Subject: Mobile C-arm for our hire fleet

We hire X-ray equipment to small hospitals and need a mobile all-in-one C-arm machine with a flat-panel detector, its screens carried on the machine. We want 100 a year at a middle price. Units change hands weekly and get knocked about.

Staff need at least 700 mm free between the two heads and 600 mm from the beam to the inside of the C. Height must change under power by at least 350 mm, within 20 seconds. The C must also move 150 mm forward, swing 10 degrees to each side, turn half a turn each way about a horizontal axis, and travel 120 degrees round the patient, including a full side view. On a level floor it must stay where it is let go.

For transport, keep within 2,100 mm long, 950 mm wide, 2,050 mm high and 360 kg. One person must wheel it on the level, also straight sideways along a table. It meets 1:12 ramps and 10 mm door sills, and must park safely.

We supply the imaging set, about 27 kg. The 5 kW tube unit weighs 18 kg and measures 307 x 149 x 263 mm, with a 343 x 185 mm lid. The detector is 340 x 340 x 34 mm, for a 300 x 300 mm field, and its grid is focused at 1,000 mm. Our monitor has a VESA 100 mount.

Power comes from a 220 V, 16 A socket, with a rated input of 2.2 kW. Pictures must stay up while the machine is unplugged between rooms. IP20 is enough, but everything gets wiped with disinfectant. Work to IEC 60601-1, including stability on a 10 degree slope.

The maker builds medical equipment in small batches. They cannot machine a whole chassis, and large moulds would never pay back.

---

**Where the beam goes**

I fix the heads first. The tube cover's top stands 480 mm above the floor and the detector's face at 1,275, which leaves 795 mm free. The C's inner radius is 512 mm, and I put the beam 150 mm ahead of its centre, so the depth is 512 + 150 = 662 mm.

That offset is a choice. A beam through the centre would keep the target still as the C orbits. But the aluminium arc weighs about 13 kg and its centre of mass lies 0.36 m behind the orbit axis, so it alone would ask 13 x 9.81 x 0.36 = 46 N m to hold. With the heads forward, they balance the arc. Six steel plates of about 2.7 kg in the detector head trim what remains to within 5 mm of the orbit and roll axes. The price is 16 kg of dead weight, and staff must recentre the patient after an orbit.

**One metre of overhang**

I estimate the C with its heads at 72 kg. Fully forward, it hangs 1,250 mm from the column's axis: 72 x 9.81 x 1.25 = 880 N m, and carrier and arm bring this to about 1,000 N m. That figure sizes the middle of the machine.

The column is a steel tube, 99.9 mm outside and 90 inside. Its section modulus is 33,400 mm³, so it sees 30 MPa. A plain bushing would be the cheap guide, but the carriage is only 163 mm high. At a friction of 0.15 the bush would drag with 2 x 1,000 / 0.163 x 0.15 = 1,840 N, more than the 1,450 N of moving weight, and the column would hang up on its way down. So it rides on two size 20 profile rails with four ball blocks, 83.5 mm apart in height. Each takes 1,000 / 0.0835 / 2 = 6 kN against a static rating of 28 kN.

A Tr28x5 screw lifts it. The motor gives 0.96 N m at 3,000 rpm. Through a 10:1 worm at 80 % and the screw at 36 %, this makes about 3,400 N at 25 mm/s, where I expect to need 1,650 N. A safety nut follows the bronze nut, and the motor has a brake.

**Four movements by hand**

Motors on the other axes would each need a drive, a brake and a collision strategy. A balanced C doesn't justify that at a middle price, so these axes have locks, and all but the swing have scales.

Swing and roll share one cartridge and spindle design: two 32010 tapered roller bearings with their centres 100 mm apart, so each carries at most 1,000 / 0.1 = 10 kN. The spindle is 50 mm outside with a 25 mm bore for cables, and bends at 87 MPa. I use 42CrMo4. Each axis has a lined slit clamp. I estimate that 100 N on its lever holds 340 N m; a 10 degree slope asks 1,000 x sin 10° = 174 N m of the swing.

The carrier has no counterweight and pulls the roll round with about 13 N m. The C can add 3.5. Disc springs therefore keep the open clamp dragging. Six in a row, as on the swing, press with 260 N and drag with 18 N m, but after 0.3 mm of lining wear only 14 N m would remain. The roll has eight in four pairs, which press with 520 N and drag with about 36 N m. At 0.3 mm of wear each pair has opened by 0.3 mm and gives about 430 N. The clamp's leaves take some 45 N of that, so 385 x 18 / 260 = 27 N m remain, and the nut on the clamp's jaw must then be turned to take up the wear. Roll feels heavier for it: up to (36 + 16.5) / 0.46 = 114 N at the detector's handle.

Reach runs on two size 15 rails. Its lock should hold 650 N; about 119 kg on the slope asks 119 x 9.81 x sin 10° = 203 N.

For the orbit, two rocking blocks hold the C at 10 and 27 degrees below its centre line. Radial forces at those angles must add up to 706 N of weight, so one block pushes with 2.2 kN while the other pulls with 2.4 kN. The lips are therefore pinched between rollers inside and outside, on hard stainless strips. Eccentric bushes take out the play, so the extrusion's depth is no fit. A cam presses a urethane shoe on the track with 600 N, which I expect to hold 250 N m. The trimmed C asks only 72 x 9.81 x 0.005 = 3.5 N m.

**Five wheels on an uneven floor**

Swivel castors all round would let the machine wander along a table. I steer two 190 mm wheels on a 740 mm track instead, by chain from one handle, with a detent straight ahead and one across. The other handle sets their drum brakes.

Two castors carry the front leg and a fifth wheel the rear. At the foot of a 1:12 ramp, a point 458 mm behind the main axle must rise 458 / 12 = 38 mm. A rigid rear castor would lift the braked wheels off the floor there, so it sits on a sprung arm with about that travel.

**Made a hundred at a time**

The chassis is mostly laser-cut plate. Tabs and slots locate the tower's front and rear walls before it is welded. Both lift rails lie in grooves of one separately milled plate, which touches the tower only on two pads. Shims there set the column plumb, and nothing of the guide is machined after welding.

The C is extruded, because that gives a closed cable box and two lips in one section; it is rolled soft, aged, and milled at its ends and lip edges. The carrier is sand-cast round one core. Large covers are vacuum-formed ABS, which asks for draft and open rims. Small cable parts and pockets are printed in nylon. Only the wheel discs, 400 a year and small, get an injection mould.

**Power and cables**

Exposures at 5 kW exceed the socket's 220 x 16 = 3.5 kW, so a 400 V, 20 mF capacitor module stores 1,600 J for them. A battery unit keeps computer and screens alive between rooms. The stop button's contactor cuts the mains to both lift and inverter. The capacitors stay charged behind it, so an end to X-rays isn't shown yet: the button's second contact must also open the exposure lines.

Charging at 10 A beside the battery unit and the lift would draw about 15 A, or 3.3 kW, where the rated input is 2.2. So the inverter's input is set to 2,200 / 220 - 2.7 = 7.3 A, and a contact in it locks out the lift while it charges. Exposures come further apart for it: 1,600 J take at least 1 s to restore, not 0.7.

The harness has three plugged lengths. The first hangs in a loop beside the column, climbs inside it and rolls on a trough under the arm. Its thickest lead there, 6 mm, bends at a radius of 47 mm, or 7.9 diameters. The second is a free hose from carrier to C, 1,150 mm long for ends at most 820 apart. The third lies inside the C.

**Putting it together**

Welded chassis and wheels come first, then the lift on its plate, the electrics, the steering, the cabinet's covers, and the arm with its swing cartridge. The nose of the arm is a 0.04 mm press fit on the roll cartridge, so that the clamp's thrust closes inside it; it must be warmed to fit or remove. That is awkward service, and I accept it. The C feeds onto its rollers, then come the heads, balancing with covers on, and the mast. In service, with the side frames off, the bow cover slides off forward to bare chains and lift electrics, and a spanner on each pivot shaft takes up track play with the C in place.

**Check against the brief**

- Space: met, 795 mm free where 700 are asked, and 662 mm deep for 600.
- Travels: met by the stops. Lift is 394 mm between its limit switches, in 16 s, reach 200 mm, swing 15 degrees each way, roll 180 each way, and orbit 135 in all, 90 of it to one side. The brief asks 350 in 20 s, 150, 10, 180 and 120.
- Staying put on the level: met on paper for the roll, where worn linings leave 27 N m against the carrier's 13 plus up to 3.5 from the C. I ask at least 22 there, a third over those 16.5, because friction and weights are estimates. Roll and the rest are to be tested.
- Size: met, about 1,880 mm long, 820 wide and 1,837 high with the lift down, within 2,100, 950 and 2,050.
- Mass: met on paper. I budget 300 kg, and my tally of the pieces runs nearer 323, against a limit of 360. To be weighed.
- One person on the level: to be tested. Sideways travel: the detent sets both wheels at 90 degrees; whether one person can then push it straight is to be tested too.
- Ramps and parking: to be tested. At 323 kg, a 1:12 slope pulls with 264 N before rolling drag, so I would send two people, if the buyer agrees, which is still to be asked.
- Sills: missed from a standstill. The two main wheels carry roughly 2 kN together, and at 10 mm they ask about 2,000 x 42.4 / 85 = 1,000 N. Taken rolling, to be tested: at 0.4 m/s, the pace of the threshold test in IEC 60601-1, the machine carries 323 x 0.4² / 2 = 26 J, and lifting those wheels takes 2,000 x 0.01 = 20 J, so a push must cover what the bump itself costs. The instructions must tell staff to back off and roll at a sill, not to push against it from rest. That leaves the miss open: either a wedge ramp for sills goes with each machine (even 300 mm wheels would still ask about 770 N), or the buyer accepts a rolling start, which is still to be asked.
- Imaging set: it fits its mounts. For 1,000 mm to the grid, the focus must lie about 90 mm below the tank's top; to be checked on the tube unit.
- Monitor: VESA 100, met with four M4 screws at 100 x 100 mm.
- Supply: missed on paper by the little that the idling lift supply draws, and to be tested. While it charges, the inverter draws (7.3 + 2.7) x 220 = 2,200 W together with the battery unit. That is the whole limit, and the idling lift supply comes on top, so the inverter's setting must come down by what that draws. The lift runs only when it doesn't charge, and then lift and battery unit draw about (2.3 + 2.7) x 220 = 1,100 W.
- Pictures while unplugged, IP20, wiping, hard use, and IEC 60601-1 with its slope: to be tested.
- Price: not costed, so a middle price isn't shown; it must be worked out from quotes for 100 a year before release.

design.py (build123d, millimetres) builds the pieces and their assembly, and ends with product, the parts list, where each made piece names the folder of its shop programs. Its other words: bodies: what moves as one, the first standing still; joins: how the copies of a body hold; joints: a tree, each at 0 in the pose drawn; stops: copies that meet at the end of a range; loops: pins that close a linkage; couples: gears, screws, belts and cables; followers: pushed along until they touch; rolls: how it runs on the floor; springs: their two ends; cables: drawn only; order: each copy with the way it comes from, and how far; show: about six seconds of the product at work; along: threaded on before the wire is fixed; pushed: stays until it is moved on; yearly: how many are made in a year; spec: the ratings, loads, sizes and flows of such a product; drives: what moves each axis; tools: tool points with their payload; unit: two parts of one bought reducer or screw. Part 1 of 7:

FILE: design.py
"""Mobile all-in-one flat-panel C-arm X-ray machine: lift, swing, reach, roll and orbit on a steered base."""

import math
from collections import defaultdict
from functools import cache
from typing import NamedTuple

from build123d import *


# ---------------------------------------------------------------- axes
COLUMN_X = 15  # lift and swing axis
ARM_Z = 890  # roll axis
C_X = -1035  # orbit axis
BEAM_X = -1185  # central ray
LIFT, SWING, REACH, ROLL, ORBIT = 400, 15, 200, 180, (-45, 90)  # travels
AXLE_X, TRACK, WHEEL_D, WHEEL_W = -203, 740, 190, 50
STEER_X, STEER_Y, SIDEWAYS = 160, 200, 90  # the two handles' shafts; this turn sets the wheels across, or the brakes
STEER = (-8, 135)  # from straight ahead: it takes in both diagonals, and keeps the grip a finger's width from the swung cross arm
MAST_X = 220

# ---------------------------------------------------------------- cabinet
RIM_Z, SEAM_Z, TOP_Z = 90, 660, 720  # lower rim, white to grey, top
CABINET_HALF, CABINET_REAR = 253, 365
LEAN = 1.2  # the sides lean in by the forming draft
BOW_LENGTH, BOW_FULLNESS = 235, 2.8  # the rounded front, seen from above
BOW_ROWS = [(60, -277), (160, -274), (260, -271), (360, -264), (460, -248), (560, -218), (660, -172), (700, -150)]  # z, x of its tip
TOP_ROWS = [(645, -182), (670, -165), (695, -145), (720, -120)]
FRONT_WALL, COVER_WALL, BAND_WALL, DRAFT = 4, 3, 2, 1.5
SEAM_GAP, BAND_PLAY = 0.1, 0.3  # each trimmed rim stands back from its seam; a band slides over its cover
FRONT_END_X = 110  # the front cover runs on behind the side panels
SPLIT_Z = 340  # seam over the fenders
SOCKET_PANEL, SOCKET_CENTRE, SOCKET_SLANT = (232, 62), (-84, 495), 22.5  # on the far flank: between centres and wide; x and z
FENDER_W, FENDER_TOP, FENDER_R, FENDER_END, FENDER_BLEND = 160, 295, 55, 404, 45
ARCH_Z, ARCH_Y = 205, (200, 238)  # wheel arch: its height, and its inner edge below and above
LEG_TIP, LEG_ROOT, LEG_HALF, LEG_RIM, LEG_TOP = -618, -262, 130, 104, (132, 184)
KEYPAD_X, KEYPAD_Y, KEYPAD_Z = -88, 118, 668  # the ledges for the lift keys: rear edge, a line 50 outside the inner edge, and floor
STOP_BUTTON_AT = (-12, 160)
PANEL_OUTLINE = [(-45, 158), (290, 215, 35), (290, 677), (50, 677), (50, 658), (42, 658), (-72, 362), (-45, 275)]  # x, z
FRAME_T, PANEL_T = 1.5, 2

# ---------------------------------------------------------------- chassis and lift
BASE_T, PLATE_T, DECK_Z, DECK_T = 10, 8, 696, 10
SERVICE_D = 96  # plugged hole under the column
BASE_TOP, DECK_TOP = RIM_Z + BASE_T, DECK_Z + DECK_T
TOWER_FRONT, TOWER_REAR, TOWER_HALF, TOWER_NECK = -62, 92, 135, 88  # inner faces, widths
MID_Z, MID_T = 578, 12
POST, POST_Y, POST_X = 25, 208, 334
WEB_Y, AXLE_Z, AXLE_W, AXLE_H, AXLE_WALL = 70, 212, 80, 40, 5
WEB_TOP = 295  # each leg web rises as a gusset on the tower plate
CASTOR_X, CASTOR_Y, CASTOR_H, REAR_CASTOR_X, STEM_D = -580, 100, 110, 255, 10
REAR_CASTOR_H, CASTOR_RISE = 80, 17.5  # the rear castor's sprung arm rises by this angle, 38 at the wheel: the main wheels stay loaded at the foot of a 1:12 ramp
ARM_PIVOT, CASTOR_ARM_T, CASTOR_ARM_HALF = (112, 110.5), 15, 178  # x and z
IDLER_Y, HOUSING_D = -160, 56
CHAIN_Z = (259, 273, 287)  # near wheel, far wheel, handle
SPROCKET_TEETH, SPROCKET_TIP, SPROCKET_L = 20, 27.5, 24  # ISO 606 05B
SHELF_Z, SHELF_T, SHELF_LIP = (385, 545), 2.5, 20  # the battery lifts over the rear lip
BALLAST_X, BALLAST_Y, BALLAST_SIZE = 266, 125, (168, 70, 20)
COLUMN_D, COLUMN_BORE, COLUMN_TOP = 100, 90, 782
FOOT_Z, FOOT_T = 118, 15
COLUMN_Z = FOOT_Z + FOOT_T
CARRIAGE_H, CARRIAGE_R, COLUMN_GAP = DECK_Z - LIFT - COLUMN_Z, 61, 3  # the carriage meets the deck at the top of the lift
SCREW_Y, SCREW_LEAD = 106, 5  # Tr28x5 lead screw
LIFT_RAIL, LIFT_BLOCK, LIFT_BLOCK_HOLES = (20, 17.5), (63, 77.5, 30), (53, 40)  # ISO 12090 size 20 with flange blocks: wide and high; wide, long and high over the rail's seat
LIFT_RAIL_X, RAIL_PAD, RAIL_PLATE, RAIL_PLATE_Z = 42, (24, 6), (144, 20), 128  # from the column's axis; each wide and thick; lower end
THRUST_Z, GEARBOX_Z = 566, 612
LOOP_ANGLE, LOOP_TOP = 68, (172, 405)  # the cables' loop for the lift: its way out under the foot, and y and z of its upper clamp

# ---------------------------------------------------------------- swing, reach and roll
SPINDLE_D, SPINDLE_BORE, FLANGE_D, FLANGE_T, PILOT_D = 50, 25, 98, 14, 40
TAPER = (50, 80, 20)  # ISO 355 bearing 32010
TAPER_Z = (17, 117)  # the two bearings, behind the flange's face
HOUSING_X, HOUSING_HALF, HOUSING_Z = (-112, 114), 63, (797, 833)
SWING_Z, BLOCK_Z, RAIL_Z, RAIL_Y = 811, 825, 849, 38  # spindle face, block face, rail seat
BLOCK_L, PAD_T = 57, 3  # size 15 ball blocks, buffer pads
ARM_W, ARM_H, ARM_R = 120, 112, 8
NOSE_X, ARM_X, ARM_END, CAP_T = -140, -106, 314, 8
ROLL_X = -135  # spindle face
REACH_SCALE, REACH_SCALE_Z, POINTER_X = (258, 36), 864, -75
LOCK_D, LOCK_PITCH, LOCK_TURN, HUB_D = 12, 1.75, 60, 32  # this turn frees a lock
SLUG_D, SLUG_HOLE, SLUG_L, SLUG_WEAR, SHANK_D = 10.1, 10.3, 10, 2.5, 10  # the reach lock's pad, and the levers' shanks
CLAMP_T, CLAMP_BORE, SLIT, CLAMP_D = 20, 102, 3, 10  # the slit clamps that lock swing and roll, and their screws
LINING_W, LINING_ARC = 13, (3, 73)  # degrees from the slit: a lining lies wholly where the clamp's half springs

# ---------------------------------------------------------------- carrier and C, as radii and angles about the orbit axis
C_IN, C_OUT, C_W, C_END, C_CORNER = 512, 592, 100, 86, 14
BOX_R, BOX_W, FLOOR_R, UNDER_LIP_R, TRACK_W, SLOT_W = (517, 548), 60, 553.5, 582.6, 88, 52.1  # the slot between the lips is milled after rolling
RACE_T, RACE_W, BOND_LINE, LIP_RACE_Y, OUTER_RACE_Y = 1.5, 17, 0.1, 35, 38  # the races under and on each lip, and their middles
LIP_R = UNDER_LIP_R - BOND_LINE - RACE_T
CARRIER_R, CARRIER_W, CARRIER_TIP = 595, 120, -38
CARRIER_NOSE, CARRIER_KNEE, CARRIER_STEP = -158, -228, (-385, 815)
CARRIER_SIDE, CARRIER_WALL, BOSS_D = 12, 7, 108
BOGIES, BOGIE_L, BOGIE_W, ROLLER_D, COUNTER_ROLLER = (-10, -27), 84, 48, 26, (17, 40, 16)  # track roller NA2203
PIVOT_R, ECCENTRIC = C_OUT + COUNTER_ROLLER[1] / 2, 0.75
CAM_ANGLE, CAM_R, CAM_D, CAM_FLAT, CAM_TURN = -18, 675, 20, 3, 90
GRIP_R, GRIP_D, GRIP_OFF, GRIP_SPAN, GRIP_MID = 573, 14, 42, 62, (46, 44)  # hand rails
SCALE_R, SCALE_ENDS, SCALE_T = (556, 589), (4.5, 82, 61), 1

# ---------------------------------------------------------------- heads
TUBE_L, TUBE_W, TUBE_R, TUBE_SEAM = 410, 210, 20, 349
TUB_CROWN = [(-230, 220), (-70, 256, 400), (70, 256, 400), (230, 220)]  # x, depth under the seam
TUBE_CROWN = [(-230, 74), (-95, 131, 200), (95, 131, 200), (230, 74)]
TUBE_BAND = 34
DETECTOR_L, DETECTOR_W, DETECTOR_R = 420, 400, 50
FACE_Z, DETECTOR_SEAM, DETECTOR_TOP, DETECTOR_BAND = 1277, 1364, 1412, (1331, 1373)
DETECTOR_BEVEL = (22, 36)  # across, high
DOME_L, DOME_W, DOME_CROWN = 400, 220, [(-230, 46), (-70, 106, 500), (230, 76)]
END_T, CHEEK_T, CHEEK_Y, TRAY_Z = 12, 8, 75, 1337
TANK_Z, TANK, TANK_LID = 125, (307, 149, 263), (343, 185, 16)
PANEL_SIZE, PANEL_H, GRID_Z = 340, 34, 1295  # 300 mm field
TRIM_X, TRIM_Z, TRIM_T, TRIM_COUNT = (-1210, -1052), (1372, 1481), 20, 3  # on each cheek

# ---------------------------------------------------------------- mast and screens
MAST_D, MAST_WALL, MAST_TOP, MAST_FOOT = 55, 4, 1516, (100, 176)
COLLAR_D, COLLAR_H, COLLAR_NOSE, RING_H, SWIVEL = 84, 40, 55, 15, 270
CONSOLE_Z, CONSOLE, CONSOLE_YAW, TILT, TILT_OFF = 1160, (290, 182, 30), -40, 30, 92
LINK_Z, LINK_L, LINK_YAW = 1455, 158, -58
MONITOR_Z, MONITOR, MONITOR_YAW, MONITOR_TURN = 1596, (730, 432, 55), -36, 150
BACK_T, KEY_TRAY_Z, KEY_TRAY = 6, 1322, (420, 140)

UP, DOWN, FORE, AFT, NEAR, FAR = (0, 0, 1), (0, 0, -1), (-1, 0, 0), (1, 0, 0), (0, -1, 0), (0, 1, 0)
SIDES = (-1, 1)
HERE = Location()


# ================================================================ drawing aids
def sin(degrees):
    return math.sin(math.radians(degrees))


def cos(degrees):
    return math.cos(math.radians(degrees))


def tan(degrees):
    return math.tan(math.radians(degrees))


def polar(r, degrees, x=0, y=0):
    return x + r * cos(degrees), y + r * sin(degrees)


def along_y(y):
    """Places a plate drawn in x and z with one face at y; its thickness goes toward -y."""
    return Plane.XZ.offset(-y).location


def along_x(x):
    """Places a plate drawn in y and z with one face at x; its thickness goes toward +x."""
    return Plane.YZ.offset(x).location


def aimed(point, way, x_dir=None):
    """Places a piece's origin at point with its z axis along way."""
    return Plane(point, x_dir=x_dir, z_dir=way).location


def spot(place, x=0, y=0, z=0):
    return (place * Pos(x, y, z)).position


def heading(place, way=UP):
    return spot(place, *way) - place.position


def outline(*corners):
    """A face through corners (x, y) or (x, y, radius)."""
    area = sum(a[0] * b[1] - a[1] * b[0] for a, b in zip(corners, corners[1:] + corners[:1]))
    face = Face(Wire.make_polygon([(c[0], c[1], 0) for c in (corners if area > 0 else corners[::-1])]))
    for x, y, *radius in corners:
        if radius:
            face = face.fillet_2d(radius[0], [face.vertices().sort_by_distance((x, y, 0))[0]])
    return face


def symmetric(*corners):
    """Corners on the +x side, followed by their mirror images."""
    return [*corners, *[(-c[0], *c[1:]) for c in corners[::-1]]]


def window(x0, x1, y0, y1, r):
    return outline(*[(x, y, r)[: 2 + bool(r)] for x, y in ((x0, y0), (x1, y0), (x1, y1), (x0, y1))])


def block(x0, x1, y0, y1, z0, z1):
    return Solid.make_box(x1 - x0, y1 - y0, z1 - z0, Plane((x0, y0, z0)))


def rod(d, length, start=(0, 0, 0), way=UP):
    return Solid.make_cylinder(d / 2, length, Plane(start, z_dir=way))


def bent(d, radius, points):
    """Round bar bent through points."""
    with BuildPart() as bar:
        with BuildLine() as path:
            FilletPolyline(*points, radius=radius)
        with BuildSketch(Plane(points[0], z_dir=Vector(points[1]) - Vector(points[0]))):
            Circle(d / 2)
        sweep(path=path.wire())
    return bar.part


class Round(NamedTuple):
    """A turned section: steps (diameter, length) or (diameter, length, end diameter) from z = start up."""

    outside: list
    inside: list = []
    start: float = 0
    edge: float = 0.5  # lead-in chamfer on every standing corner

    def line(self, inner=False):
        """The corners (diameter, z) of the outside or the bore, chamfers included."""
        steps, z, sign, points = (self.inside if inner else self.outside), self.start, (-1 if inner else 1), []
        for k, (d, length, *end) in enumerate(steps):
            top = end[0] if end else d
            before, after = (steps[k - 1][-1 if len(steps[k - 1]) > 2 else 0] if k else None), (steps[k + 1][0] if k + 1 < len(steps) else None)
            before, after = (d if k > 1 and steps[k - 1][1] < 2 else before), (top if k + 2 < len(steps) and steps[k + 1][1] < 2 else after)  # a clip's groove stays sharp
            low, high = (self.edge * (size > 0 and (other is None or sign * (size - other) > 2 * self.edge)) for size, other in ((d, before), (top, after)))
            points += [(d - 2 * sign * low, z), (d, z + low), (top, z + length - high), (top - 2 * sign * high, z + length)]
            z += length
        return [p for k, p in enumerate(points) if k == 0 or p != points[k - 1]]

    def section(self):
        outside = self.line()
        inside = self.line(True) or [(0, outside[0][1]), (0, outside[-1][1])]
        return outline(*[(d / 2, z) for d, z in outside + inside[::-1]])


def spin(shape):
    """Revolves a turned section about z in the part being built."""
    revolve(Plane.XZ * shape.section(), Axis.Z)


class Bore(NamedTuple):
    """A drilled hole: depth at full diameter; tap: length of thread; sink: countersink diameter."""

    at: tuple
    along: tuple
    d: float
    depth: float
    tap: float = 0
    pitch: float = 0
    sink: float = 0
    kind: str = "through"  # or "blind", "flat" (counterbore), "reamed", "reamed blind"


PITCH = {3: 0.5, 4: 0.7, 5: 0.8, 6: 1, 8: 1.25, 10: 1.5, 12: 1.75, 16: 2}
CLEARANCE = {3: 3.4, 4: 4.5, 5: 5.5, 6: 6.6, 8: 9, 10: 11}
CAP_HEAD = {3: 5.5, 4: 7, 5: 8.5, 6: 10, 8: 13, 10: 16, 12: 18}


def thread(at, along, d, depth, pitch=0, blind=False):
    pitch = pitch or PITCH[d]
    return Bore(at, along, d, depth + 3 * pitch * blind, depth, pitch, kind="blind" if blind else "through")


def pin_hole(at, along, d, depth, blind=False):
    """Reamed under size, for a pressed m6 dowel."""
    return Bore(at, along, d - 0.02, depth, kind="reamed blind" if blind else "reamed")


LEAD_IN = 0.8


def lead_in(at, along, d):
    """The chamfer at the mouth of a milled bore, as a cone to take away."""
    return Solid.make_cone(d / 2 + 2 * LEAD_IN, d / 2 - LEAD_IN, 3 * LEAD_IN, Plane(Vector(at) - Vector(along) * LEAD_IN, z_dir=along))


def drill(holes):
    """Takes holes out of the part being built."""
    tools = []
    for h in holes:
        r, core, over = h.d / 2, (h.d - h.pitch) / 2, 0.6
        mouth = [(h.sink / 2, -over), (h.sink / 2, 0), (r, h.sink / 2 - r)] if h.sink else [(r, -over)]
        if "blind" not in h.kind:
            floor = [(r, h.depth + over * (h.kind != "flat")), (0, h.depth + over * (h.kind != "flat"))]
        else:
            floor = ([(r, h.tap), (core, h.tap)] if h.tap else []) + [(core, h.depth), (0, h.depth + core * tan(31))]
        tools.append(aimed(h.at, h.along) * Solid.revolve(Plane.XZ * outline((0, -over), *mouth, *floor), 360, Axis.Z))
    for k in (0, 1):
        if some := [t for t, h in zip(tools, holes) if (h.kind == "flat") == k]:
            add(some, mode=Mode.SUBTRACT)


class Screws(NamedTuple):
    """A set of like screws: where their heads bear, the way they go in, and the grip before their thread.
    A set of dowels: where they cross the joint, the way they are pressed in, and how far."""

    standard: str
    d: int
    length: int
    grip: float
    seats: list  # (point, way)

    def only(self, *numbers):
        return self._replace(seats=[self.seats[k] for k in numbers])

    def near(self):
        return self._replace(seats=[(point, way) for point, way in self.seats if Vector(point).Y < 0])

    def on(self, *places):
        """The same screws on pieces that stand at places."""
        return self._replace(seats=[(spot(place, *point), heading(place, way)) for place in places for point, way in self.seats])

    def starts(self, place, depth):
        back = place.inverse()
        return [(spot(back, *(Vector(point) + Vector(way) * depth)), heading(back, way)) for point, way in self.seats]

    def clear(self, place=HERE, start=0, depth=0, sunk=0):
        """Clearance holes in the piece at place, with countersinks, or counterbores sunk deep."""
        sink = 2.24 * self.d + 0.2 if self.standard == FLAT and not start else 0
        holes = [Bore(at, way, CLEARANCE[self.d], sunk + (depth or self.grip - start), sink=sink) for at, way in self.starts(place, start - sunk)]
        return holes + [h._replace(d=CAP_HEAD[self.d] + 1, depth=sunk, kind="flat") for h in holes if sunk]

    def tapped(self, place=HERE, wall=0):
        """Their threads in the piece at place: blind, or through a wall."""
        return [thread(at, way, self.d, wall or self.length - self.grip + 2 * PITCH[self.d], blind=not wall) for at, way in self.starts(place, self.grip)]

    def pressed(self, place=HERE):
        """The dowels' tight holes in the piece at place."""
        return [pin_hole(at, way, self.d, self.grip + 1, blind=True) for at, way in self.starts(place, 0)]

    def located(self, place=HERE, wall=0):
        """Their H7 holes in the other piece: blind, or through a wall."""
        return [Bore(at, -way, self.d, wall or self.length - self.grip + 1, kind="reamed" if wall else "reamed blind") for at, way in self.starts(place, 0)]


CAP, BUTTON, FLAT, GRUB, DOWEL = "ISO4762", "ISO7380", "ISO10642", "ISO4026", "ISO2338"


def screws(standard, d, length, grip, way, points):
    return Screws(standard, d, length, grip, [(point, way) for point in points])


def both_sides(standard, d, length, grip, way, points):
    """Screws on the near side and their mirror images on the far side."""
    return Screws(standard, d, length, grip, [((x, -s * y, z), (way[0], -s * way[1], way[2])) for s in SIDES for x, y, z in points])


def square(dx, dy, z, x=0, y=0):
    return [(x + i * dx / 2, y + j * dy / 2, z) for i in SIDES for j in SIDES]


def circle_of(count, d, z, x=0, y=0, first=0):
    return [(*polar(d / 2, first + 360 * k / count, x, y), z) for k in range(count)]


class Fold(NamedTuple):
    """A bend across a blank: all beyond the line through at, toward out, turns up by angle."""

    at: tuple
    out: tuple
    angle: float
    radius: float

    def allowance(self, t):
        return math.radians(abs(self.angle)) * (self.radius + self.k(t) * t)

    def k(self, t):
        return 0.38 if self.radius <= t else 0.43 if self.radius <= 3 * t else 0.5


def setback(radius, t):
    """From the outer corner of a square bend to the bend's middle in the flat."""
    return radius + t - Fold((0, 0), (1, 0), 90, radius).allowance(t) / 2


def fold(sheet, t, *bends):
    """Bends the blank that the builder holds."""
    for bend in bends:
        blank, out, width = sheet.part, Vector(*bend.out), bend.allowance(t)
        start, end = (Plane(Vector(*bend.at) + out * (s * width / 2), z_dir=out) for s in SIDES)
        hinge = Axis(start.origin + Vector(0, 0, t + bend.radius if bend.angle > 0 else -bend.radius), out.cross(Vector(0, 0, bend.angle)))
        base = split(blank, start, Keep.BOTTOM, mode=Mode.PRIVATE)
        flange = split(blank, end, Keep.TOP, mode=Mode.PRIVATE).translate(-out * width).rotate(hinge, abs(bend.angle))
        knees = [Solid.revolve(f, abs(bend.angle), hinge) for f in base.faces() if abs((f.center() - start.origin).dot(out)) < 1e-4 and abs(f.normal_at().dot(out)) > 0.99]
        add(base.fuse(*knees, flange), mode=Mode.REPLACE)


def half_width(z):
    """The front cover's outside, from the middle."""
    return CABINET_HALF - (z - RIM_Z) * tan(LEAN)


# ================================================================ cabinet covers
BULKHEAD_MID = TOWER_REAR + PLATE_T / 2
SIDE_WAY = (0, cos(LEAN), -sin(LEAN))  # square into the near side
FRONT_SCREWS, BOW_SCREWS = (both_sides(FLAT, 4, 12, FRONT_WALL, SIDE_WAY, [(BULKHEAD_MID, -half_width(z), z) for z in heights]) for heights in ((230,), (390, 570)))
SILL_SCREWS = both_sides(BUTTON, 4, 16, FRONT_WALL + FRAME_T, SIDE_WAY, [(BULKHEAD_MID, -half_width(130) - FRAME_T, 130)])
REAR_SCREWS = screws(BUTTON, 5, 10, 2 * FRAME_T, FORE, [(POST_X + POST + 2 * FRAME_T, s * POST_Y, z) for s in SIDES for z in (130, 630)])
WIPER_T = 5
WIPER_SCREWS = screws(BUTTON, 5, 16, WIPER_T + COVER_WALL, DOWN, circle_of(3, 140, TOP_Z + WIPER_T, COLUMN_X))


def bow(z, tip, half, rear, inset, slope, corner=0):
    """The cabinet seen from above at height z: a full rounded front, straight sides, a square back."""
    angles = [-90, -84, -74, -62, -50, -38, -26, -13, 0, 13, 26, 38, 50, 62, 74, 84, 90]
    points = []
    for a in angles:
        u, v = polar((abs(cos(a)) ** BOW_FULLNESS + abs(sin(a)) ** BOW_FULLNESS) ** (-1 / BOW_FULLNESS), a)
        out = Vector(-abs(u) ** (BOW_FULLNESS - 1) / BOW_LENGTH, v * abs(v) ** (BOW_FULLNESS - 2) / half).normalized()
        points.append(Vector(tip + BOW_LENGTH * (1 - u), half * v, z) - out * inset * math.hypot(1, slope * out.X))
    half, rear = half - inset, rear - inset
    back = Wire.make_polygon([points[-1], (rear, half, z), (rear, -half, z), points[0]], close=False)
    if corner:
        back = back.fillet_2d(corner - inset, back.vertices().group_by(Axis.X)[-1])
    return Wire([Edge.make_spline(points, [Vector(FORE), Vector(AFT)], parameters=[float(a) for a in angles]), *back.edges()])


def slopes(rows):
    pairs = [(rows[max(k - 1, 0)], rows[min(k + 1, len(rows) - 1)]) for k in range(len(rows))]
    return [(b[1] - a[1]) / (b[0] - a[0]) for a, b in pairs]


def fender_section(inset, z0):
    flare = (FENDER_TOP - z0) * tan(DRAFT)
    corners = symmetric((FENDER_W / 2 - inset + flare, z0), (FENDER_W / 2 - inset, FENDER_TOP - inset, FENDER_R - inset))
    return Pos(AXLE_X, 0) * outline(*corners)


@cache
def front_form(inset):
    """The bow and the fenders blended into one, inset from the outside."""
    with BuildPart() as form:
        add(Solid.make_loft([bow(z, tip, half_width(z), FRONT_END_X + 40 - (z - RIM_Z) * tan(DRAFT), inset, slope) for (z, tip), slope in zip(BOW_ROWS, slopes(BOW_ROWS))]))
        hull = form.part
        fender = extrude(Plane.XZ * fender_section(inset, BOW_ROWS[0][0]), FENDER_END + 40, both=True)
        fillet([e for e in new_edges(hull, fender, combined=form.part) if e.center().Z > BOW_ROWS[0][0] + 1], FENDER_BLEND + inset)
    return form.part


ARCH_EDGE = [(ARCH_Y[1], ARCH_Z, 12), (FENDER_END + 20, ARCH_Z, 8)]  # y, z in the front skirt
ARCH_STEPS = [(262, 135), (285, ARCH_Z)]  # y, z in the rear skirt
LEG_NOTCH = (LEG_HALF + 1, LEG_TOP[1] - 1, 8)  # half width, height, corner
FRONT_HOLES = FRONT_SCREWS.clear() + SILL_SCREWS.clear(start=FRAME_T)


def skirt_openings():
    """The two wheel arches and the notch for the leg, in y and z."""
    arches = [outline(*[(s * y, *rest) for y, *rest in [*ARCH_EDGE, (FENDER_END + 20, RIM_Z - 25, 8), (ARCH_Y[0] - 8, RIM_Z - 25, 8)]]) for s in SIDES]
    return [*arches, window(-LEG_NOTCH[0], LEG_NOTCH[0], RIM_Z - 25, *LEG_NOTCH[1:])]


def front_wall(z0, z1):
    """The wall of the formed front between two heights, in the part being built."""
    add(front_form(0))
    add(front_form(FRONT_WALL), mode=Mode.SUBTRACT)
    add(block(LEG_TIP, FRONT_END_X, SEAM_GAP - FENDER_END, FENDER_END - SEAM_GAP, z0, z1), mode=Mode.INTERSECT)


def make_front_cover():
    with BuildPart() as cover:
        front_wall(RIM_Z, SPLIT_Z - SEAM_GAP)
        with BuildSketch(Plane.YZ.offset(AXLE_X - FENDER_W / 2 + 10)):
            add(skirt_openings())
        extrude(amount=-40, mode=Mode.SUBTRACT)
        for y, z in ARCH_STEPS:
            add([block(AXLE_X, 0, y0, y0 + 200, 0, z) for y0 in (y, -y - 200)], mode=Mode.SUBTRACT)
        drill(FRONT_HOLES)
    return cover.part


BARRELS = {"Key switch": (16, 1, 30), "Power switch": (22, 1.5, 30), "Pedal socket": (16, 1, 16), "Hand socket": (12, 1, 16),
           "Stop button": (22, 1.5, 37), "Laser button": (12, 1, 20)}  # thread, pitch, length
SOCKET_OPENING, SOCKET_WALL, SOCKET_FACE_Y, SOCKET_YAW, SOCKET_LEAN = 44, 3, 244, 10, 4  # the panel lies flat on the curved flank
SOCKET_PANEL_AT = (Pos(SOCKET_CENTRE[0], SOCKET_FACE_Y, SOCKET_CENTRE[1]) * Rot(0, 0, SOCKET_YAW) * Rot(SOCKET_LEAN, 0, 0)
                   * aimed((0, 0, 0), FAR, (-sin(SOCKET_SLANT), 0, -cos(SOCKET_SLANT))))
ON_SOCKET_PANEL = {"Key switch": -100, "Power switch": 12, "Pedal socket": 80, "Hand socket": 118}  # down the panel, from its middle
SPARE_PORTS, SPARE_D = [(-62, -13), (-62, 13)], 14
BOW_HOLES = BOW_SCREWS.clear()


@cache
def socket_opening():
    """In x and z."""
    with BuildSketch() as opening, Locations(SOCKET_CENTRE):
        SlotCenterToCenter(SOCKET_PANEL[0], SOCKET_OPENING, rotation=90 - SOCKET_SLANT)
    return opening.face()


def make_bow_cover():
    """With the side frames off it slides out forward, at any height of the lift, and bares the lift's electrics and the chains."""
    with BuildPart() as cover:
        front_wall(SPLIT_Z + SEAM_GAP, SEAM_Z - SEAM_GAP)
        extrude(Plane.XZ.offset(-CABINET_HALF) * socket_opening(), 50, mode=Mode.SUBTRACT)
        drill(BOW_HOLES)
    return cover.part


def make_socket_panel():
    """Its rim follows the bow cover."""
    with BuildPart() as panel:
        with BuildSketch():
            SlotCenterToCenter(*SOCKET_PANEL)
        extrude(amount=-14)
        fillet(panel.faces().sort_by(Axis.Z)[-1].edges(), 2)
        with BuildSketch(Plane.XY.offset(-SOCKET_WALL)):
            SlotCenterToCenter(SOCKET_PANEL[0], SOCKET_OPENING)
        extrude(amount=-14, mode=Mode.SUBTRACT)
        add(Pos(0, 0, BOND_LINE) * SOCKET_PANEL_AT.inverse() * front_form(0), mode=Mode.SUBTRACT)
        add([rod(SPARE_D, 1.5, (*at, 0)) for at in SPARE_PORTS])
        drill([Bore((x, 0, 0), DOWN, BARRELS[name][0] + 0.4, SOCKET_WALL) for name, x in ON_SOCKET_PANEL.items()])
    return panel.part


def make_fender_cap():
    """Closes a fender's end; a lip inside locates it."""
    with BuildPart() as cap:
        extrude(fender_section(0, ARCH_Z), 6)
        fillet(cap.faces().sort_by(Axis.Z)[-1].edges(), 3)
        with BuildSketch():
            add(fender_section(FRONT_WALL + 0.2, ARCH_Z))
            add(fender_section(FRONT_WALL + 2.7, ARCH_Z - 5), mode=Mode.SUBTRACT)
        extrude(amount=-8)
    return cap.part


@cache
def top_form(inset):
    """The grey top, with a ledge in each front corner."""
    rows = [(min(z, TOP_Z - inset), tip - slope * inset * (z == TOP_Z), slope) for (z, tip), slope in zip(TOP_ROWS, slopes(TOP_ROWS))]
    with BuildPart() as form:
        add(Solid.make_loft([bow(z, tip, half_width(z) + FRAME_T, CABINET_REAR - (z - SEAM_Z) * tan(DRAFT), inset, slope, 20) for z, tip, slope in rows]))
        fillet(form.faces().sort_by(Axis.Z)[-1].edges(), 15 - inset)
        for s in SIDES:
            with BuildPart(mode=Mode.SUBTRACT) as ledge:
                with BuildSketch(Plane.XY.offset(KEYPAD_Z - inset)):
                    add(window(-300, KEYPAD_X + inset, *sorted((s * (KEYPAD_Y - 50 - inset), s * 300)), 15 + inset))
                extrude(amount=70, taper=-8)
                fillet(ledge.faces().sort_by(Axis.Z)[0].edges(), 4 + inset)
    return form.part


TOP_OPENINGS = [((COLUMN_X, 0), COLUMN_D + 2 * COLUMN_GAP), *[((STEER_X, s * STEER_Y), 29) for s in SIDES]]
TOP_HOLES = WIPER_SCREWS.clear(start=WIPER_T) + [Bore((*STOP_BUTTON_AT, TOP_Z), DOWN, 22.5, COVER_WALL)]  # IEC 60947-5-1 panel hole
KEYPAD_AT = (KEYPAD_X - 24, KEYPAD_Y - 8)
TOP_HOLES += [Bore((KEYPAD_AT[0], s * KEYPAD_AT[1], KEYPAD_Z), DOWN, 8, COVER_WALL) for s in SIDES]


def make_top_cover():
    with BuildPart() as cover:
        add(top_form(0))
        add(top_form(COVER_WALL), mode=Mode.SUBTRACT)
        split(bisect_by=Plane.XY.offset(SEAM_Z + SEAM_GAP))
        add([rod(d, 20, (*at, TOP_Z - 10)) for at, d in TOP_OPENINGS], mode=Mode.SUBTRACT)
        drill(TOP_HOLES)
    return cover.part


@cache
def hood(length, width, corner, crown, edge, inset, draft=DRAFT):
    """A drafted box on z = 0 under a crowned top, inset from the outside. It starts 20 lower, as its forming tool does."""
    skirt = 20 * tan(draft) - inset
    with BuildPart() as form:
        with BuildSketch(Plane.XY.offset(-20)):
            RectangleRounded(length + 2 * skirt, width + 2 * skirt, corner + skirt)
        extrude(amount=max(c[1] for c in crown) + 30, taper=draft)
        with BuildSketch(Plane.XZ):
            add(outline(*crown, (crown[-1][0], -60), (crown[0][0], -60)))
            if inset:
                offset(amount=-inset, kind=Kind.INTERSECTION)
        extrude(amount=width, both=True, mode=Mode.INTERSECT)
        tops = [f for f in form.faces() if f.normal_at().Z > 0.5]
        fillet([e for f in tops for e in f.edges() if sum(e in g.edges() for g in tops) == 1], edge - inset)
    return form.part


def shell(form):
    """The wall of a formed cover above z = 0, in the part being built."""
    add(form(0))
    add(form(COVER_WALL), mode=Mode.SUBTRACT)
    split(bisect_by=Plane.XY.offset(SEAM_GAP))


LEG_L = LEG_ROOT - LEG_TIP + 60  # the tool runs on past the open end
LEG_AT = Pos(LEG_TIP + LEG_L / 2, 0, LEG_RIM)
LEG_SLOPE = (LEG_TOP[1] - LEG_TOP[0]) / (LEG_ROOT - LEG_TIP)
LEG_WAY = Vector(LEG_SLOPE, 0, -1).normalized()


def leg_top(x):
    return LEG_TOP[0] + (x - LEG_TIP) * LEG_SLOPE


LEG_SCREWS = Screws(BUTTON, 4, 12, COVER_WALL + SEAM_GAP, [((LEG_ROOT - 8, s * (WEB_Y + PLATE_T / 2), leg_top(LEG_ROOT - 8) + SEAM_GAP), LEG_WAY) for s in SIDES])
TOE_SCREWS = screws(BUTTON, 4, 12, COVER_WALL, (cos(3), 0, -sin(3)), [(LEG_TIP + 11 * tan(3), s * 40, CASTOR_H + 5) for s in SIDES])
LEG_HOLES = LEG_SCREWS.clear(LEG_AT) + TOE_SCREWS.clear(LEG_AT)


def leg_form(inset):
    crown = tuple((x, leg_top(x + LEG_AT.position.X) - LEG_RIM) for x in (-LEG_L, LEG_L / 2 + 20))
    return hood(LEG_L, 2 * LEG_HALF, 25, crown, 7, inset, 3)


def make_leg_cover():
    with BuildPart() as cover:
        shell(leg_form)
        split(bisect_by=Plane.YZ.offset(LEG_ROOT - LEG_AT.position.X), keep=Keep.BOTTOM)
        drill(LEG_HOLES)
    return cover.part


def leaning(side):
    """Upright coordinates on the leaning side, y counted from the front cover's outside."""
    return Pos(0, side * CABINET_HALF, RIM_Z) * Rot(side * LEAN, 0, 0) * Pos(0, 0, -RIM_Z)


def side_plane(side, off):
    return leaning(side) * along_y(side * off)


HOLDER_T, HOLDER_W, HOLDER_DEPTH, HOLDER_POST, APRON_H = 3, 286, 60, 22, 48  # on the far side
HOLDER_BACK, HOLDER_FRONT, HOLDER_ENDS = 110, 32, 78  # heights of its walls
HOLDER_AT = leaning(1) * Pos(204, FRAME_T + PANEL_T + HOLDER_DEPTH / 2, 437)
HOLDER_SCREWS = screws(BUTTON, 5, 16, HOLDER_T + PANEL_T + FRAME_T, NEAR, [(s * 55, HOLDER_T - HOLDER_DEPTH / 2, 90) for s in SIDES]).on(HOLDER_AT)


def apron(inset):
    """The rounded skirt under the holder; inset, it is open toward the panel."""
    x, y, low = HOLDER_W / 2 - inset, HOLDER_DEPTH / 2, inset - APRON_H
    with BuildPart() as form:
        extrude(Plane.XZ * outline(*symmetric((x - 30, low, 30 - inset), (x - 4, 0))), y + 1, both=True)
        extrude(Plane.YZ * outline((-y - inset, 0), (-y - inset, low), (-inset, low, 20 - inset), (y - 4 - inset, 0)), x, both=True, mode=Mode.INTERSECT)
    return form.part


def make_holder():
    """A pocket for the foot switch, closed at both ends."""
    x, y = HOLDER_W / 2, HOLDER_DEPTH / 2
    with BuildPart() as holder:
        extrude(outline((-x, -y), (x, -y), (x, y, 5), (-x, y, 5)), HOLDER_ENDS)
        extrude(Plane.XZ.offset(y) * window(-x, x, HOLDER_FRONT, HOLDER_BACK, 10), -HOLDER_T)
        extrude(Pos(0, 0, HOLDER_T) * window(HOLDER_T - x, x - HOLDER_T, HOLDER_T - y, y - HOLDER_T, 2), HOLDER_BACK, mode=Mode.SUBTRACT)
        extrude(Plane.XZ * window(HOLDER_POST - x, x - HOLDER_POST, HOLDER_FRONT, HOLDER_BACK, 5), -HOLDER_DEPTH, mode=Mode.SUBTRACT)
        add(apron(0))
        add(apron(HOLDER_T), mode=Mode.SUBTRACT)
        drill(HOLDER_SCREWS.clear(HOLDER_AT, depth=HOLDER_T))
    return holder.part


CRADLE, CRADLE_WALL, CRADLE_FLOOR = (66, 30, 74), 2.5, 30
CRADLE_AT = [leaning(1) * Pos(114, FRAME_T + PANEL_T, 204), Pos(POST_X + POST + FRAME_T, 130, 440) * Rot(0, 0, -90)]  # on the far side and on the back


def make_cradle():
    """A pocket for the hand switch."""
    w, depth, h = CRADLE
    room = window(CRADLE_WALL - w / 2, w / 2 - CRADLE_WALL, CRADLE_WALL, depth - CRADLE_WALL, 2)
    with BuildPart() as cradle:
        extrude(outline((-w / 2, 0), (w / 2, 0), (w / 2, depth, 4), (-w / 2, depth, 4)), h)
        extrude(Pos(0, 0, CRADLE_FLOOR) * room, h, mode=Mode.SUBTRACT)
        extrude(room, CRADLE_FLOOR - CRADLE_WALL, mode=Mode.SUBTRACT)
    return cradle.part


FRAME_R = 2
FRAME_CORNER = POST_X + POST + 2 * FRAME_T
FRAME_AT = {-1: side_plane(-1, 0), 1: side_plane(1, FRAME_T)}
FRAME_STUD = (277, 250)  # x, z of a frame's earth stud, behind the panel
FRAME_STUD_AT = {s: FRAME_AT[s] * Pos(*FRAME_STUD, FRAME_T * (s < 0)) * Rot(180 * (s < 0), 0, -90 * s) for s in SIDES}


def frame_bend(side):
    return Fold((FRAME_CORNER - setback(FRAME_R, FRAME_T), 0), (1, 0), side * 90, FRAME_R)


def frame_holes(side):
    k = side > 0
    holes = REAR_SCREWS.only(2 * k, 2 * k + 1).clear(FRAME_AT[side], depth=FRAME_T) + SILL_SCREWS.only(k).clear(FRAME_AT[side], depth=FRAME_T)
    return holes + k * HOLDER_SCREWS.clear(FRAME_AT[side], start=HOLDER_T + PANEL_T) + [Bore((*FRAME_STUD, 0), UP, 5, FRAME_T)]


@cache
def frame_blank():
    end = frame_bend(1).at[0] + 55
    with BuildSketch() as blank:
        add(outline((-45, RIM_Z), (end, RIM_Z, 3), (end, SEAM_Z - 0.5, 3), (55, SEAM_Z - 0.5), (-58, 362), (-40, 275), (-45, 158)))
        add(outline((115, 230, 20), (265, 245, 20), (265, 400, 20), (115, 400, 20)), mode=Mode.SUBTRACT)
    return blank.face()


def side_frame(side):
    with BuildPart() as frame:
        extrude(frame_blank(), FRAME_T)
        fold(frame, FRAME_T, frame_bend(side))
        drill(frame_holes(side))
    return frame.part


def make_near_frame():
    return side_frame(-1)


def make_far_frame():
    return side_frame(1)


PANEL_AT = {-1: side_plane(-1, FRAME_T), 1: side_plane(1, FRAME_T + PANEL_T)}


def panel_blank():
    return outline(*PANEL_OUTLINE)


FAR_PANEL_HOLES = HOLDER_SCREWS.clear(PANEL_AT[1], start=HOLDER_T, depth=PANEL_T)


def make_near_panel():
    with BuildPart() as panel:
        extrude(panel_blank(), PANEL_T)
    return panel.part


def make_far_panel():
    with BuildPart() as panel:
        extrude(panel_blank(), PANEL_T)
        drill(FAR_PANEL_HOLES)
    return panel.part


REAR_AT = along_x(POST_X + POST)
FAN_AT, INLET_AT = (-40, 610), (165, 200)  # y, z
FAN_SCREWS = screws(BUTTON, 4, 10, FRAME_T, FORE, [(POST_X + POST + FRAME_T, y, z) for y, z, _ in square(71.5, 71.5, 0, *FAN_AT)])  # 80 mm fan
INLET_SCREWS = screws(BUTTON, 3, 8, FRAME_T, FORE, [(POST_X + POST + FRAME_T, INLET_AT[0], INLET_AT[1] + s * 38) for s in SIDES])
EARTH_STUD = screws(BUTTON, 5, 12, FRAME_T + 1, FORE, [(POST_X + POST + FRAME_T, INLET_AT[0], 130)])
REAR_HOLES = EARTH_STUD.clear(REAR_AT, depth=FRAME_T) + REAR_SCREWS.clear(REAR_AT, start=FRAME_T) + FAN_SCREWS.clear(REAR_AT) + INLET_SCREWS.clear(REAR_AT)


@cache
def rear_blank():
    """Air comes in at the inverter and leaves through the fan"""
    with BuildSketch() as blank:
        add(outline(*symmetric(*[(half_width(z) - 3, z) for z in (RIM_Z, SEAM_Z - 0.5)])))
        with Locations((0, 255)), GridLocations(110, 16, 2, 11):
            SlotOverall(90, 5, mode=Mode.SUBTRACT)
        with Locations(FAN_AT), GridLocations(0, 9, 1, 7):
            SlotOverall(60, 5, mode=Mode.SUBTRACT)
        with Locations(INLET_AT):
            RectangleRounded(33, 61, 2, mode=Mode.SUBTRACT)  # IEC 60320 C20 inlet with breaker
    return blank.face()


def make_rear_panel():
    with BuildPart() as panel:
        extrude(rear_blank(), FRAME_T)
        drill(REAR_HOLES)
    return panel.part


# ================================================================ head covers
TUB_AT, TUBE_CAP_AT = Pos(BEAM_X, 0, TUBE_SEAM) * Rot(180, 0, 0), Pos(BEAM_X, 0, TUBE_SEAM)
PAN_AT, LID_AT, DOME_AT = Pos(BEAM_X, 0, DETECTOR_SEAM) * Rot(180, 0, 0), Pos(BEAM_X, 0, DETECTOR_SEAM), Pos(BEAM_X, 0, DETECTOR_TOP)
CHEEK_MID, NECK_HALF, NECK_R = CHEEK_Y + CHEEK_T / 2, C_W / 2 + 2, 6
TUB_NECK, TUBE_CAP_NECK, DOME_NECK = 52, 36, 71  # depth of the notches for the C


def end_screws(length, end, z, rise, off, ys):
    """Cover screws square into the drafted front (end -1) or back (end 1) of a head; rise: from the cover's rim."""
    return screws(BUTTON, 4, 12 + 2 * off, COVER_WALL + off, (-end * cos(DRAFT), 0, -math.copysign(sin(DRAFT), rise)),
                  [(BEAM_X + end * (length / 2 + off - abs(rise) * tan(DRAFT)), y, z + rise) for y in ys])


def joined(*sets):
    return sets[0]._replace(seats=[seat for s in sets for seat in s.seats])


TUB_SCREWS = joined(*[end_screws(TUBE_L, end, TUBE_SEAM, -9, BAND_WALL, (-CHEEK_MID, CHEEK_MID)) for end in SIDES])
TUBE_CAP_SCREWS = end_screws(TUBE_L, 1, TUBE_SEAM, 32, 0, (-CHEEK_MID, CHEEK_MID))
PAN_SCREWS = joined(*[end_screws(DETECTOR_L, end, DETECTOR_SEAM, TRAY_Z + CHEEK_T / 2 - DETECTOR_SEAM, BAND_WALL, (-130, 130)) for end in SIDES])
DOME_SCREWS = end_screws(DOME_L, 1, DETECTOR_TOP, 40, 0, (-CHEEK_MID, CHEEK_MID))
TUBE_LASERS, DETECTOR_LASERS = [(-70, 0), (0, 62)], [(-177, 0), (0, 177)]
LASER_HOLE, FAN_SLOT, FAN_REACH = 8, 6, 158  # the detector's lasers shine through slots, which pass 40 degrees of their fans toward the beam
PULL_Y, PULL_D = 90, 14  # the detector's front handle
PULL_Z = TRAY_Z + CHEEK_T + PULL_D / 2


def neck(length, depth, corner=NECK_R):
    """The notch for the C in a cover's back wall."""
    extrude(Plane.YZ.offset(length / 2 + 5) * window(-NECK_HALF, NECK_HALF, -40, depth, corner), -22, mode=Mode.SUBTRACT)


def tub_form(inset):
    return hood(TUBE_L, TUBE_W, TUBE_R, tuple(TUB_CROWN), 12, inset)


def tube_cap_form(inset):
    return hood(TUBE_L, TUBE_W, TUBE_R, tuple(TUBE_CROWN), 12, inset)


def lid_form(inset):
    return hood(DETECTOR_L, DETECTOR_W, DETECTOR_R, tuple((s * DETECTOR_L, DETECTOR_TOP - DETECTOR_SEAM) for s in SIDES), 9, inset)


def dome_form(inset):
    return hood(DOME_L, DOME_W, TUBE_R, tuple(DOME_CROWN), 10, inset)


@cache
def pan_form(inset):
    """The detector's lower cover, bevelled all round its face."""
    depth, (across, high) = DETECTOR_SEAM - FACE_Z, DETECTOR_BEVEL
    with BuildPart() as form:
        for z, less in ((-20, -20 * tan(DRAFT)), (depth - high, (depth - high) * tan(DRAFT)), (depth, across)):
            with BuildSketch(Plane.XY.offset(z)):
                RectangleRounded(DETECTOR_L - 2 * less, DETECTOR_W - 2 * less, DETECTOR_R - less)
        loft(ruled=True)
        fillet(form.edges().filter_by_position(Axis.Z, depth - high - 1, depth - high + 1).filter_by(Plane.XY), 25)
        fillet(form.faces().sort_by(Axis.Z)[-1].edges(), 8)
        if inset:
            offset(amount=-inset)
            extrude(form.faces().sort_by(Axis.Z)[0], inset, taper=-DRAFT)
    return form.part


DRAINS = [Bore((0, s * 40, TUB_CROWN[1][1]), DOWN, 6, COVER_WALL + 1) for s in SIDES]
TUB_HOLES = TUB_SCREWS.clear(TUB_AT, start=BAND_WALL) + DRAINS
TUBE_BUTTON_X, TUBE_BUTTON_Z = -170, 48
TUBE_BUTTON = Bore((TUBE_BUTTON_X, TUBE_W / 2 - TUBE_BUTTON_Z * tan(DRAFT), TUBE_BUTTON_Z), (0, -cos(DRAFT), -sin(DRAFT)), 12.2, COVER_WALL)
TUBE_CAP_HOLES = [*TUBE_CAP_SCREWS.clear(TUBE_CAP_AT), TUBE_BUTTON, *[Bore((x, y, TUBE_CROWN[1][1]), DOWN, LASER_HOLE, 10) for x, y in TUBE_LASERS]]
PULL_HOLES = [Bore((BEAM_X - DETECTOR_L / 2 - 3, s * PULL_Y, PULL_Z), AFT, PULL_D + 1, 8) for s in SIDES]


def moved_holes(holes, place):
    back = place.inverse()
    return [h._replace(at=spot(back, *h.at), along=heading(back, h.along)) for h in holes]


PAN_HOLES = PAN_SCREWS.clear(PAN_AT, start=BAND_WALL) + moved_holes(PULL_HOLES, PAN_AT)
PAN_WINDOW, GRID_SLOT, FAN_DEPTH = (310, 310, 10), (326, 8), 12
GRID_KEY_X, GRID_KEY = 152, 4  # a rib under the grid lets it in one way up only
LID_WINDOWS = [(-150, DOME_L / 2 - 2, -100, 100, 10), (DOME_L / 2 - 20, DETECTOR_L / 2 + 20, -NECK_HALF, NECK_HALF, 10)]
LID_DEPTHS = (5, DETECTOR_TOP - DETECTOR_SEAM + 0.5)
LASER_BUTTON_Z = 30
DOME_BUTTON = Bore((-DOME_L / 2 + LASER_BUTTON_Z * tan(DRAFT), 0, LASER_BUTTON_Z), (cos(DRAFT), 0, -sin(DRAFT)), 12.2, COVER_WALL)
DOME_HOLES = [*DOME_SCREWS.clear(DOME_AT), DOME_BUTTON]
TUBE_BAND_HOLES = TUB_SCREWS.clear(TUB_AT, depth=BAND_WALL)
DETECTOR_BAND_HOLES = PAN_SCREWS.clear(PAN_AT, depth=BAND_WALL) + moved_holes(PULL_HOLES, PAN_AT)


def make_tube_tub():
    with BuildPart() as cover:
        shell(tub_form)
        neck(TUBE_L, TUB_NECK, 0)
        drill(TUB_HOLES)
    return cover.part


def make_tube_cap():
    with BuildPart() as cover:
        shell(tube_cap_form)
        neck(TUBE_L, TUBE_CAP_NECK)
        drill(TUBE_CAP_HOLES)
    return cover.part


def grid_slot():
    with BuildSketch() as slot, Locations((0, DETECTOR_SEAM - GRID_Z - 2.5)):
        SlotCenterToCenter(*GRID_SLOT)
    return slot.face()

def key_notch():
    with BuildSketch() as notch, Locations((GRID_KEY_X, DETECTOR_SEAM - GRID_Z)):
        SlotCenterToCenter(GRID_KEY + 1, 2 * GRID_KEY, rotation=90)
    return notch.face()


def fan_slots(start):
    """From start toward the beam to under each of the detector's lasers, seen from above."""
    ends = [(math.hypot(x, y), math.degrees(math.atan2(y, x))) for x, y in DETECTOR_LASERS]
    return [Rot(0, 0, angle) * window(start, r + FAN_SLOT / 2, -FAN_SLOT / 2, FAN_SLOT / 2, 2.5) for r, angle in ends]


def pan_slots():
    return [Pos(0, 0, DETECTOR_SEAM - FACE_Z) * Rot(180, 0, 0) * slot for slot in fan_slots(PAN_WINDOW[0] / 2 - FAN_SLOT)]


def make_detector_pan():
    with BuildPart() as cover:
        shell(pan_form)
        with BuildSketch(Plane.XY.offset(DETECTOR_SEAM - FACE_Z)):
            RectangleRounded(*PAN_WINDOW)
        extrude(amount=-25, mode=Mode.SUBTRACT)
        for opening in (grid_slot(), key_notch()):
            extrude(Plane.XZ.offset(-DETECTOR_W / 2) * opening, 30, mode=Mode.SUBTRACT)
        for slot in pan_slots():
            extrude(slot, FAN_DEPTH, dir=DOWN, mode=Mode.SUBTRACT)
        drill(PAN_HOLES)
    return cover.part


def make_detector_lid():
    with BuildPart() as cover:
        shell(lid_form)
        for sizes, depth in zip(LID_WINDOWS, LID_DEPTHS):
            extrude(Pos(0, 0, DETECTOR_TOP - DETECTOR_SEAM) * window(*sizes), -depth, mode=Mode.SUBTRACT)
    return cover.part


def make_detector_dome():
    with BuildPart() as cover:
        shell(dome_form)
        neck(DOME_L, DOME_NECK)
        drill(DOME_HOLES)
    return cover.part


def band_form(length, width, corner, z0, z1, off):
    """A drafted plug from z0 to z1 whose walls lie off outside a head's lower cover."""
    grow = off - z0 * tan(DRAFT)
    with BuildPart() as form:
        with BuildSketch(Plane.XY.offset(z0)):
            RectangleRounded(length + 2 * grow, width + 2 * grow, corner + grow)
        extrude(amount=z1 - z0, taper=DRAFT)
    return form.part


TUBE_BAND_FORM = (TUBE_L, TUBE_W, TUBE_R, -TUBE_BAND / 2, TUBE_BAND / 2)
DETECTOR_BAND_FORM = (DETECTOR_L, DETECTOR_W, DETECTOR_R, DETECTOR_SEAM - DETECTOR_BAND[1], DETECTOR_SEAM - DETECTOR_BAND[0])


def make_tube_band():
    """Laps the joint between tub and cap."""
    with BuildPart() as band:
        add(band_form(*TUBE_BAND_FORM, BAND_WALL))
        add(band_form(*TUBE_BAND_FORM, BAND_PLAY), mode=Mode.SUBTRACT)
        neck(TUBE_L, TUB_NECK)
        drill(TUBE_BAND_HOLES)
    return band.part


SEAL_T, SEAL_W, WINDOW_T = 1.5, 6, 3
NECK_SEAL_T, NECK_SEAL_RIM = 6, 12
NECK_SEAL_AT = along_x(BEAM_X + TUBE_L / 2 - COVER_WALL + 0.5 - NECK_SEAL_T)


def make_band_seal():
    """Foam tape round the cap, which the band's upper edge squeezes by a third"""
    heights = (TUBE_BAND / 2 - SEAL_W, TUBE_BAND / 2)
    with BuildPart() as seal:
        add(band_form(TUBE_L, TUBE_W, TUBE_R, *heights, SEAL_T))
        add(band_form(TUBE_L, TUBE_W, TUBE_R, *heights, 0), mode=Mode.SUBTRACT)
        neck(TUBE_L, TUBE_CAP_NECK)
    return seal.part


def neck_seal_blank():
    low, top = TUBE_SEAM - TUB_NECK, ARM_Z - C_IN + 2
    return outline(*symmetric((C_W / 2, top, C_CORNER), (C_W / 2, low), (C_W / 2 + NECK_SEAL_RIM, low), (C_W / 2 + NECK_SEAL_RIM, top + NECK_SEAL_RIM + 3, 8)))


def make_neck_seal():
    """Hugs the C behind the notch in tub and cap"""
    return plate(neck_seal_blank(), NECK_SEAL_T)


@cache
def window_blank():
    with BuildSketch() as blank:
        Circle(LASER_HOLE / 2 - 0.1)
    return blank.face()


def make_laser_window():
    return plate(window_blank(), WINDOW_T)


def make_detector_band():
    """Laps the joint between pan and lid."""
    with BuildPart() as band:
        add(band_form(*DETECTOR_BAND_FORM, BAND_WALL))
        add(band_form(*DETECTOR_BAND_FORM, BAND_PLAY), mode=Mode.SUBTRACT)
        drill(DETECTOR_BAND_HOLES)
    return band.part


# ================================================================ welded chassis
BASE_AT, DECK_AT, MID_AT = Pos(0, 0, RIM_Z), Pos(0, 0, DECK_Z), Pos(0, 0, MID_Z)
TOWER_AT, BULKHEAD_AT, TOWER_WEB_AT = along_x(TOWER_FRONT - PLATE_T), along_x(TOWER_REAR), along_y(-TOWER_HALF)
WEB_AT = [along_y(-WEB_Y), along_y(WEB_Y + PLATE_T)]
POST_AT = [Pos(POST_X + POST / 2, s * POST_Y, BASE_TOP) for s in SIDES]
SHELF_AT = [Pos(0, 0, z) for z in SHELF_Z]
BALLAST_AT = [Pos(BALLAST_X, s * BALLAST_Y, BASE_TOP + (k + 0.5) * BALLAST_SIZE[2]) * Rot(90 - 90 * s, 0, 0) * Pos(0, 0, -BALLAST_SIZE[2] / 2) for s in SIDES for k in (0, 1)]
SHAFTS = [(STEER_X, s * STEER_Y) for s in SIDES]
SEAT_D, FOOT_BUFFERS = 25, [(COLUMN_X + s * 30, -66) for s in SIDES]
RACK_X = (TOWER_REAR + PLATE_T, POST_X)

INVERTER, BATTERY, COMPUTER, SUPPLY, DRIVER, CONTACTOR, CAPACITORS = (238, 238, 220), (205, 300, 130), (190, 200, 55), (115, 215, 30), (76, 118, 34), (45, 77, 70), (120, 140, 80)
FOOT_GRIP, FOOT_OUT = 2, 8  # the units' feet: thickness, and holes beyond the case
INVERTER_AT, BATTERY_AT = Pos(224, 0, BASE_TOP + 2 * BALLAST_SIZE[2]), Pos(217, 0, SHELF_Z[0] + SHELF_T)
COMPUTER_AT, BOARD_AT = Pos(217, -60, SHELF_Z[1] + SHELF_T), Pos(258, 112, SHELF_Z[1] + 10)
SUPPLY_AT = [aimed((TOWER_FRONT - PLATE_T, s * 62, 430), FORE, NEAR) for s in SIDES]
DRIVER_AT, CONTACTOR_AT = (aimed((COLUMN_X, -TOWER_HALF - PLATE_T, z), NEAR, AFT) for z in (410, 205))
CAPACITORS_AT = Pos(-174, 0, BASE_TOP) * Rot(0, 0, 90)
BOARD, BOARD_R, BOARD_HOLES = (120, 90, 1.6), 2, square(110, 80, 0)
PLUGS = {name: (14 * k - 42, y) for y, row in ((34, ("stop", "far keys", "pedal", "hand", "key", "supply", "inverter")), (-34, ("near keys", "upper limit", "driver", "contactor", "lower limit", "computer", "fan")))
         for k, name in enumerate(row)} | {"lamp": (52, 0)}  # on the interface board; no lead fits the plug of a circuit of another kind


def feet(size, xs, d=4, length=8):
    """Screws through the feet of a bought unit, in its own coordinates."""
    return screws(CAP, d, length, FOOT_GRIP, DOWN, [(x, s * (size[1] / 2 + FOOT_OUT), FOOT_GRIP) for s in SIDES for x in xs])


INVERTER_FEET, BATTERY_FEET, COMPUTER_FEET = feet(INVERTER, (-25, 95), 6, 16), feet(BATTERY, (-70, 70)), feet(COMPUTER, (0,))
SUPPLY_FEET, DRIVER_FEET, CONTACTOR_FEET, CAPACITOR_FEET = (feet(size, (0,)) for size in (SUPPLY, DRIVER, CONTACTOR, CAPACITORS))
BALLAST_SCREWS = both_sides(CAP, 10, 50, 2 * BALLAST_SIZE[2], DOWN, [(BALLAST_X + s * 40, -146, BASE_TOP + 2 * BALLAST_SIZE[2]) for s in SIDES])
SHELF_SCREWS = Screws(CAP, 5, 10, SHELF_T, [((RACK_X[0] + SHELF_T, s * 120, 18), FORE) for s in SIDES] + [((RACK_X[1] - SHELF_T, s * POST_Y, 18), AFT) for s in SIDES])
RAIL_PAD_Z = (140, 565)  # the rail plate touches the welded tower only here; shims under the pads set the column plumb
RAIL_PLATE_SCREWS = screws(CAP, 10, 30, PLATE_T + RAIL_PAD[1], FAR, [(COLUMN_X + s * 20, -TOWER_HALF - PLATE_T, z) for z in RAIL_PAD_Z for s in SIDES])
RAIL_PLATE_Y = -TOWER_HALF + RAIL_PAD[1] + RAIL_PLATE[1]  # its face toward the column
WIPER_SEAT_SCREWS = screws(FLAT, 6, 20, TOP_Z - COVER_WALL - DECK_TOP, DOWN, circle_of(3, 140, TOP_Z - COVER_WALL, COLUMN_X, first=60))
DRIVE_SCREWS = screws(CAP, 6, 45, GEARBOX_Z - MID_Z, UP, square(64, 28, MID_Z, COLUMN_X, SCREW_Y))
EARTH_POINTS = [(300, 190), (250, -225), (250, 225), (290, 212)]  # from the inlet, to each side frame, to the column
EARTH_SCREWS = screws(CAP, 6, 10, 1, DOWN, [(*at, BASE_TOP + 1) for at in EARTH_POINTS])
BOARD_SCREWS = screws(CAP, 3, 8, BOARD[2], DOWN, square(110, 80, BOARD[2])).on(BOARD_AT)
CRANK_T, CRANK_ARM, STOP_R = 12, 16, 32
STOP_OFF = math.degrees(math.asin((CRANK_ARM / 2 + 4) / STOP_R))
CRANK_STOPS = [polar(STOP_R, -a, *SHAFTS[1]) for a in (SIDEWAYS + STOP_OFF, -STOP_OFF)]
STEER_CAM_R, STEER_CAM_T, STEER_STOP_R, DETENT_ANGLE = 34, 15, 28, 22.5
STEER_STOP = polar(STEER_STOP_R, DETENT_ANGLE + 180, *SHAFTS[0])
DETENT_BALL, DETENT_DEPTH, DETENT_X, DETENT_BLOCK = 12, 3, (35.5, 88), (40, 20)  # the block's ends from the shaft; wide and thick
DETENT_AT = Pos(*SHAFTS[0], DECK_Z - DETENT_BLOCK[1]) * Rot(0, 0, DETENT_ANGLE)
DETENT_SCREWS = screws(CAP, 6, 20, DECK_T, DOWN, [(55, s * 13, DETENT_BLOCK[1] + DECK_T) for s in SIDES]).on(DETENT_AT)
FOOT_EDGE, SENSOR_GAP, SENSOR_L, OVERRUN = RAIL_PLATE_Y + 4, 2, 45, 3  # the limit switches see the foot's edge this long before each stop
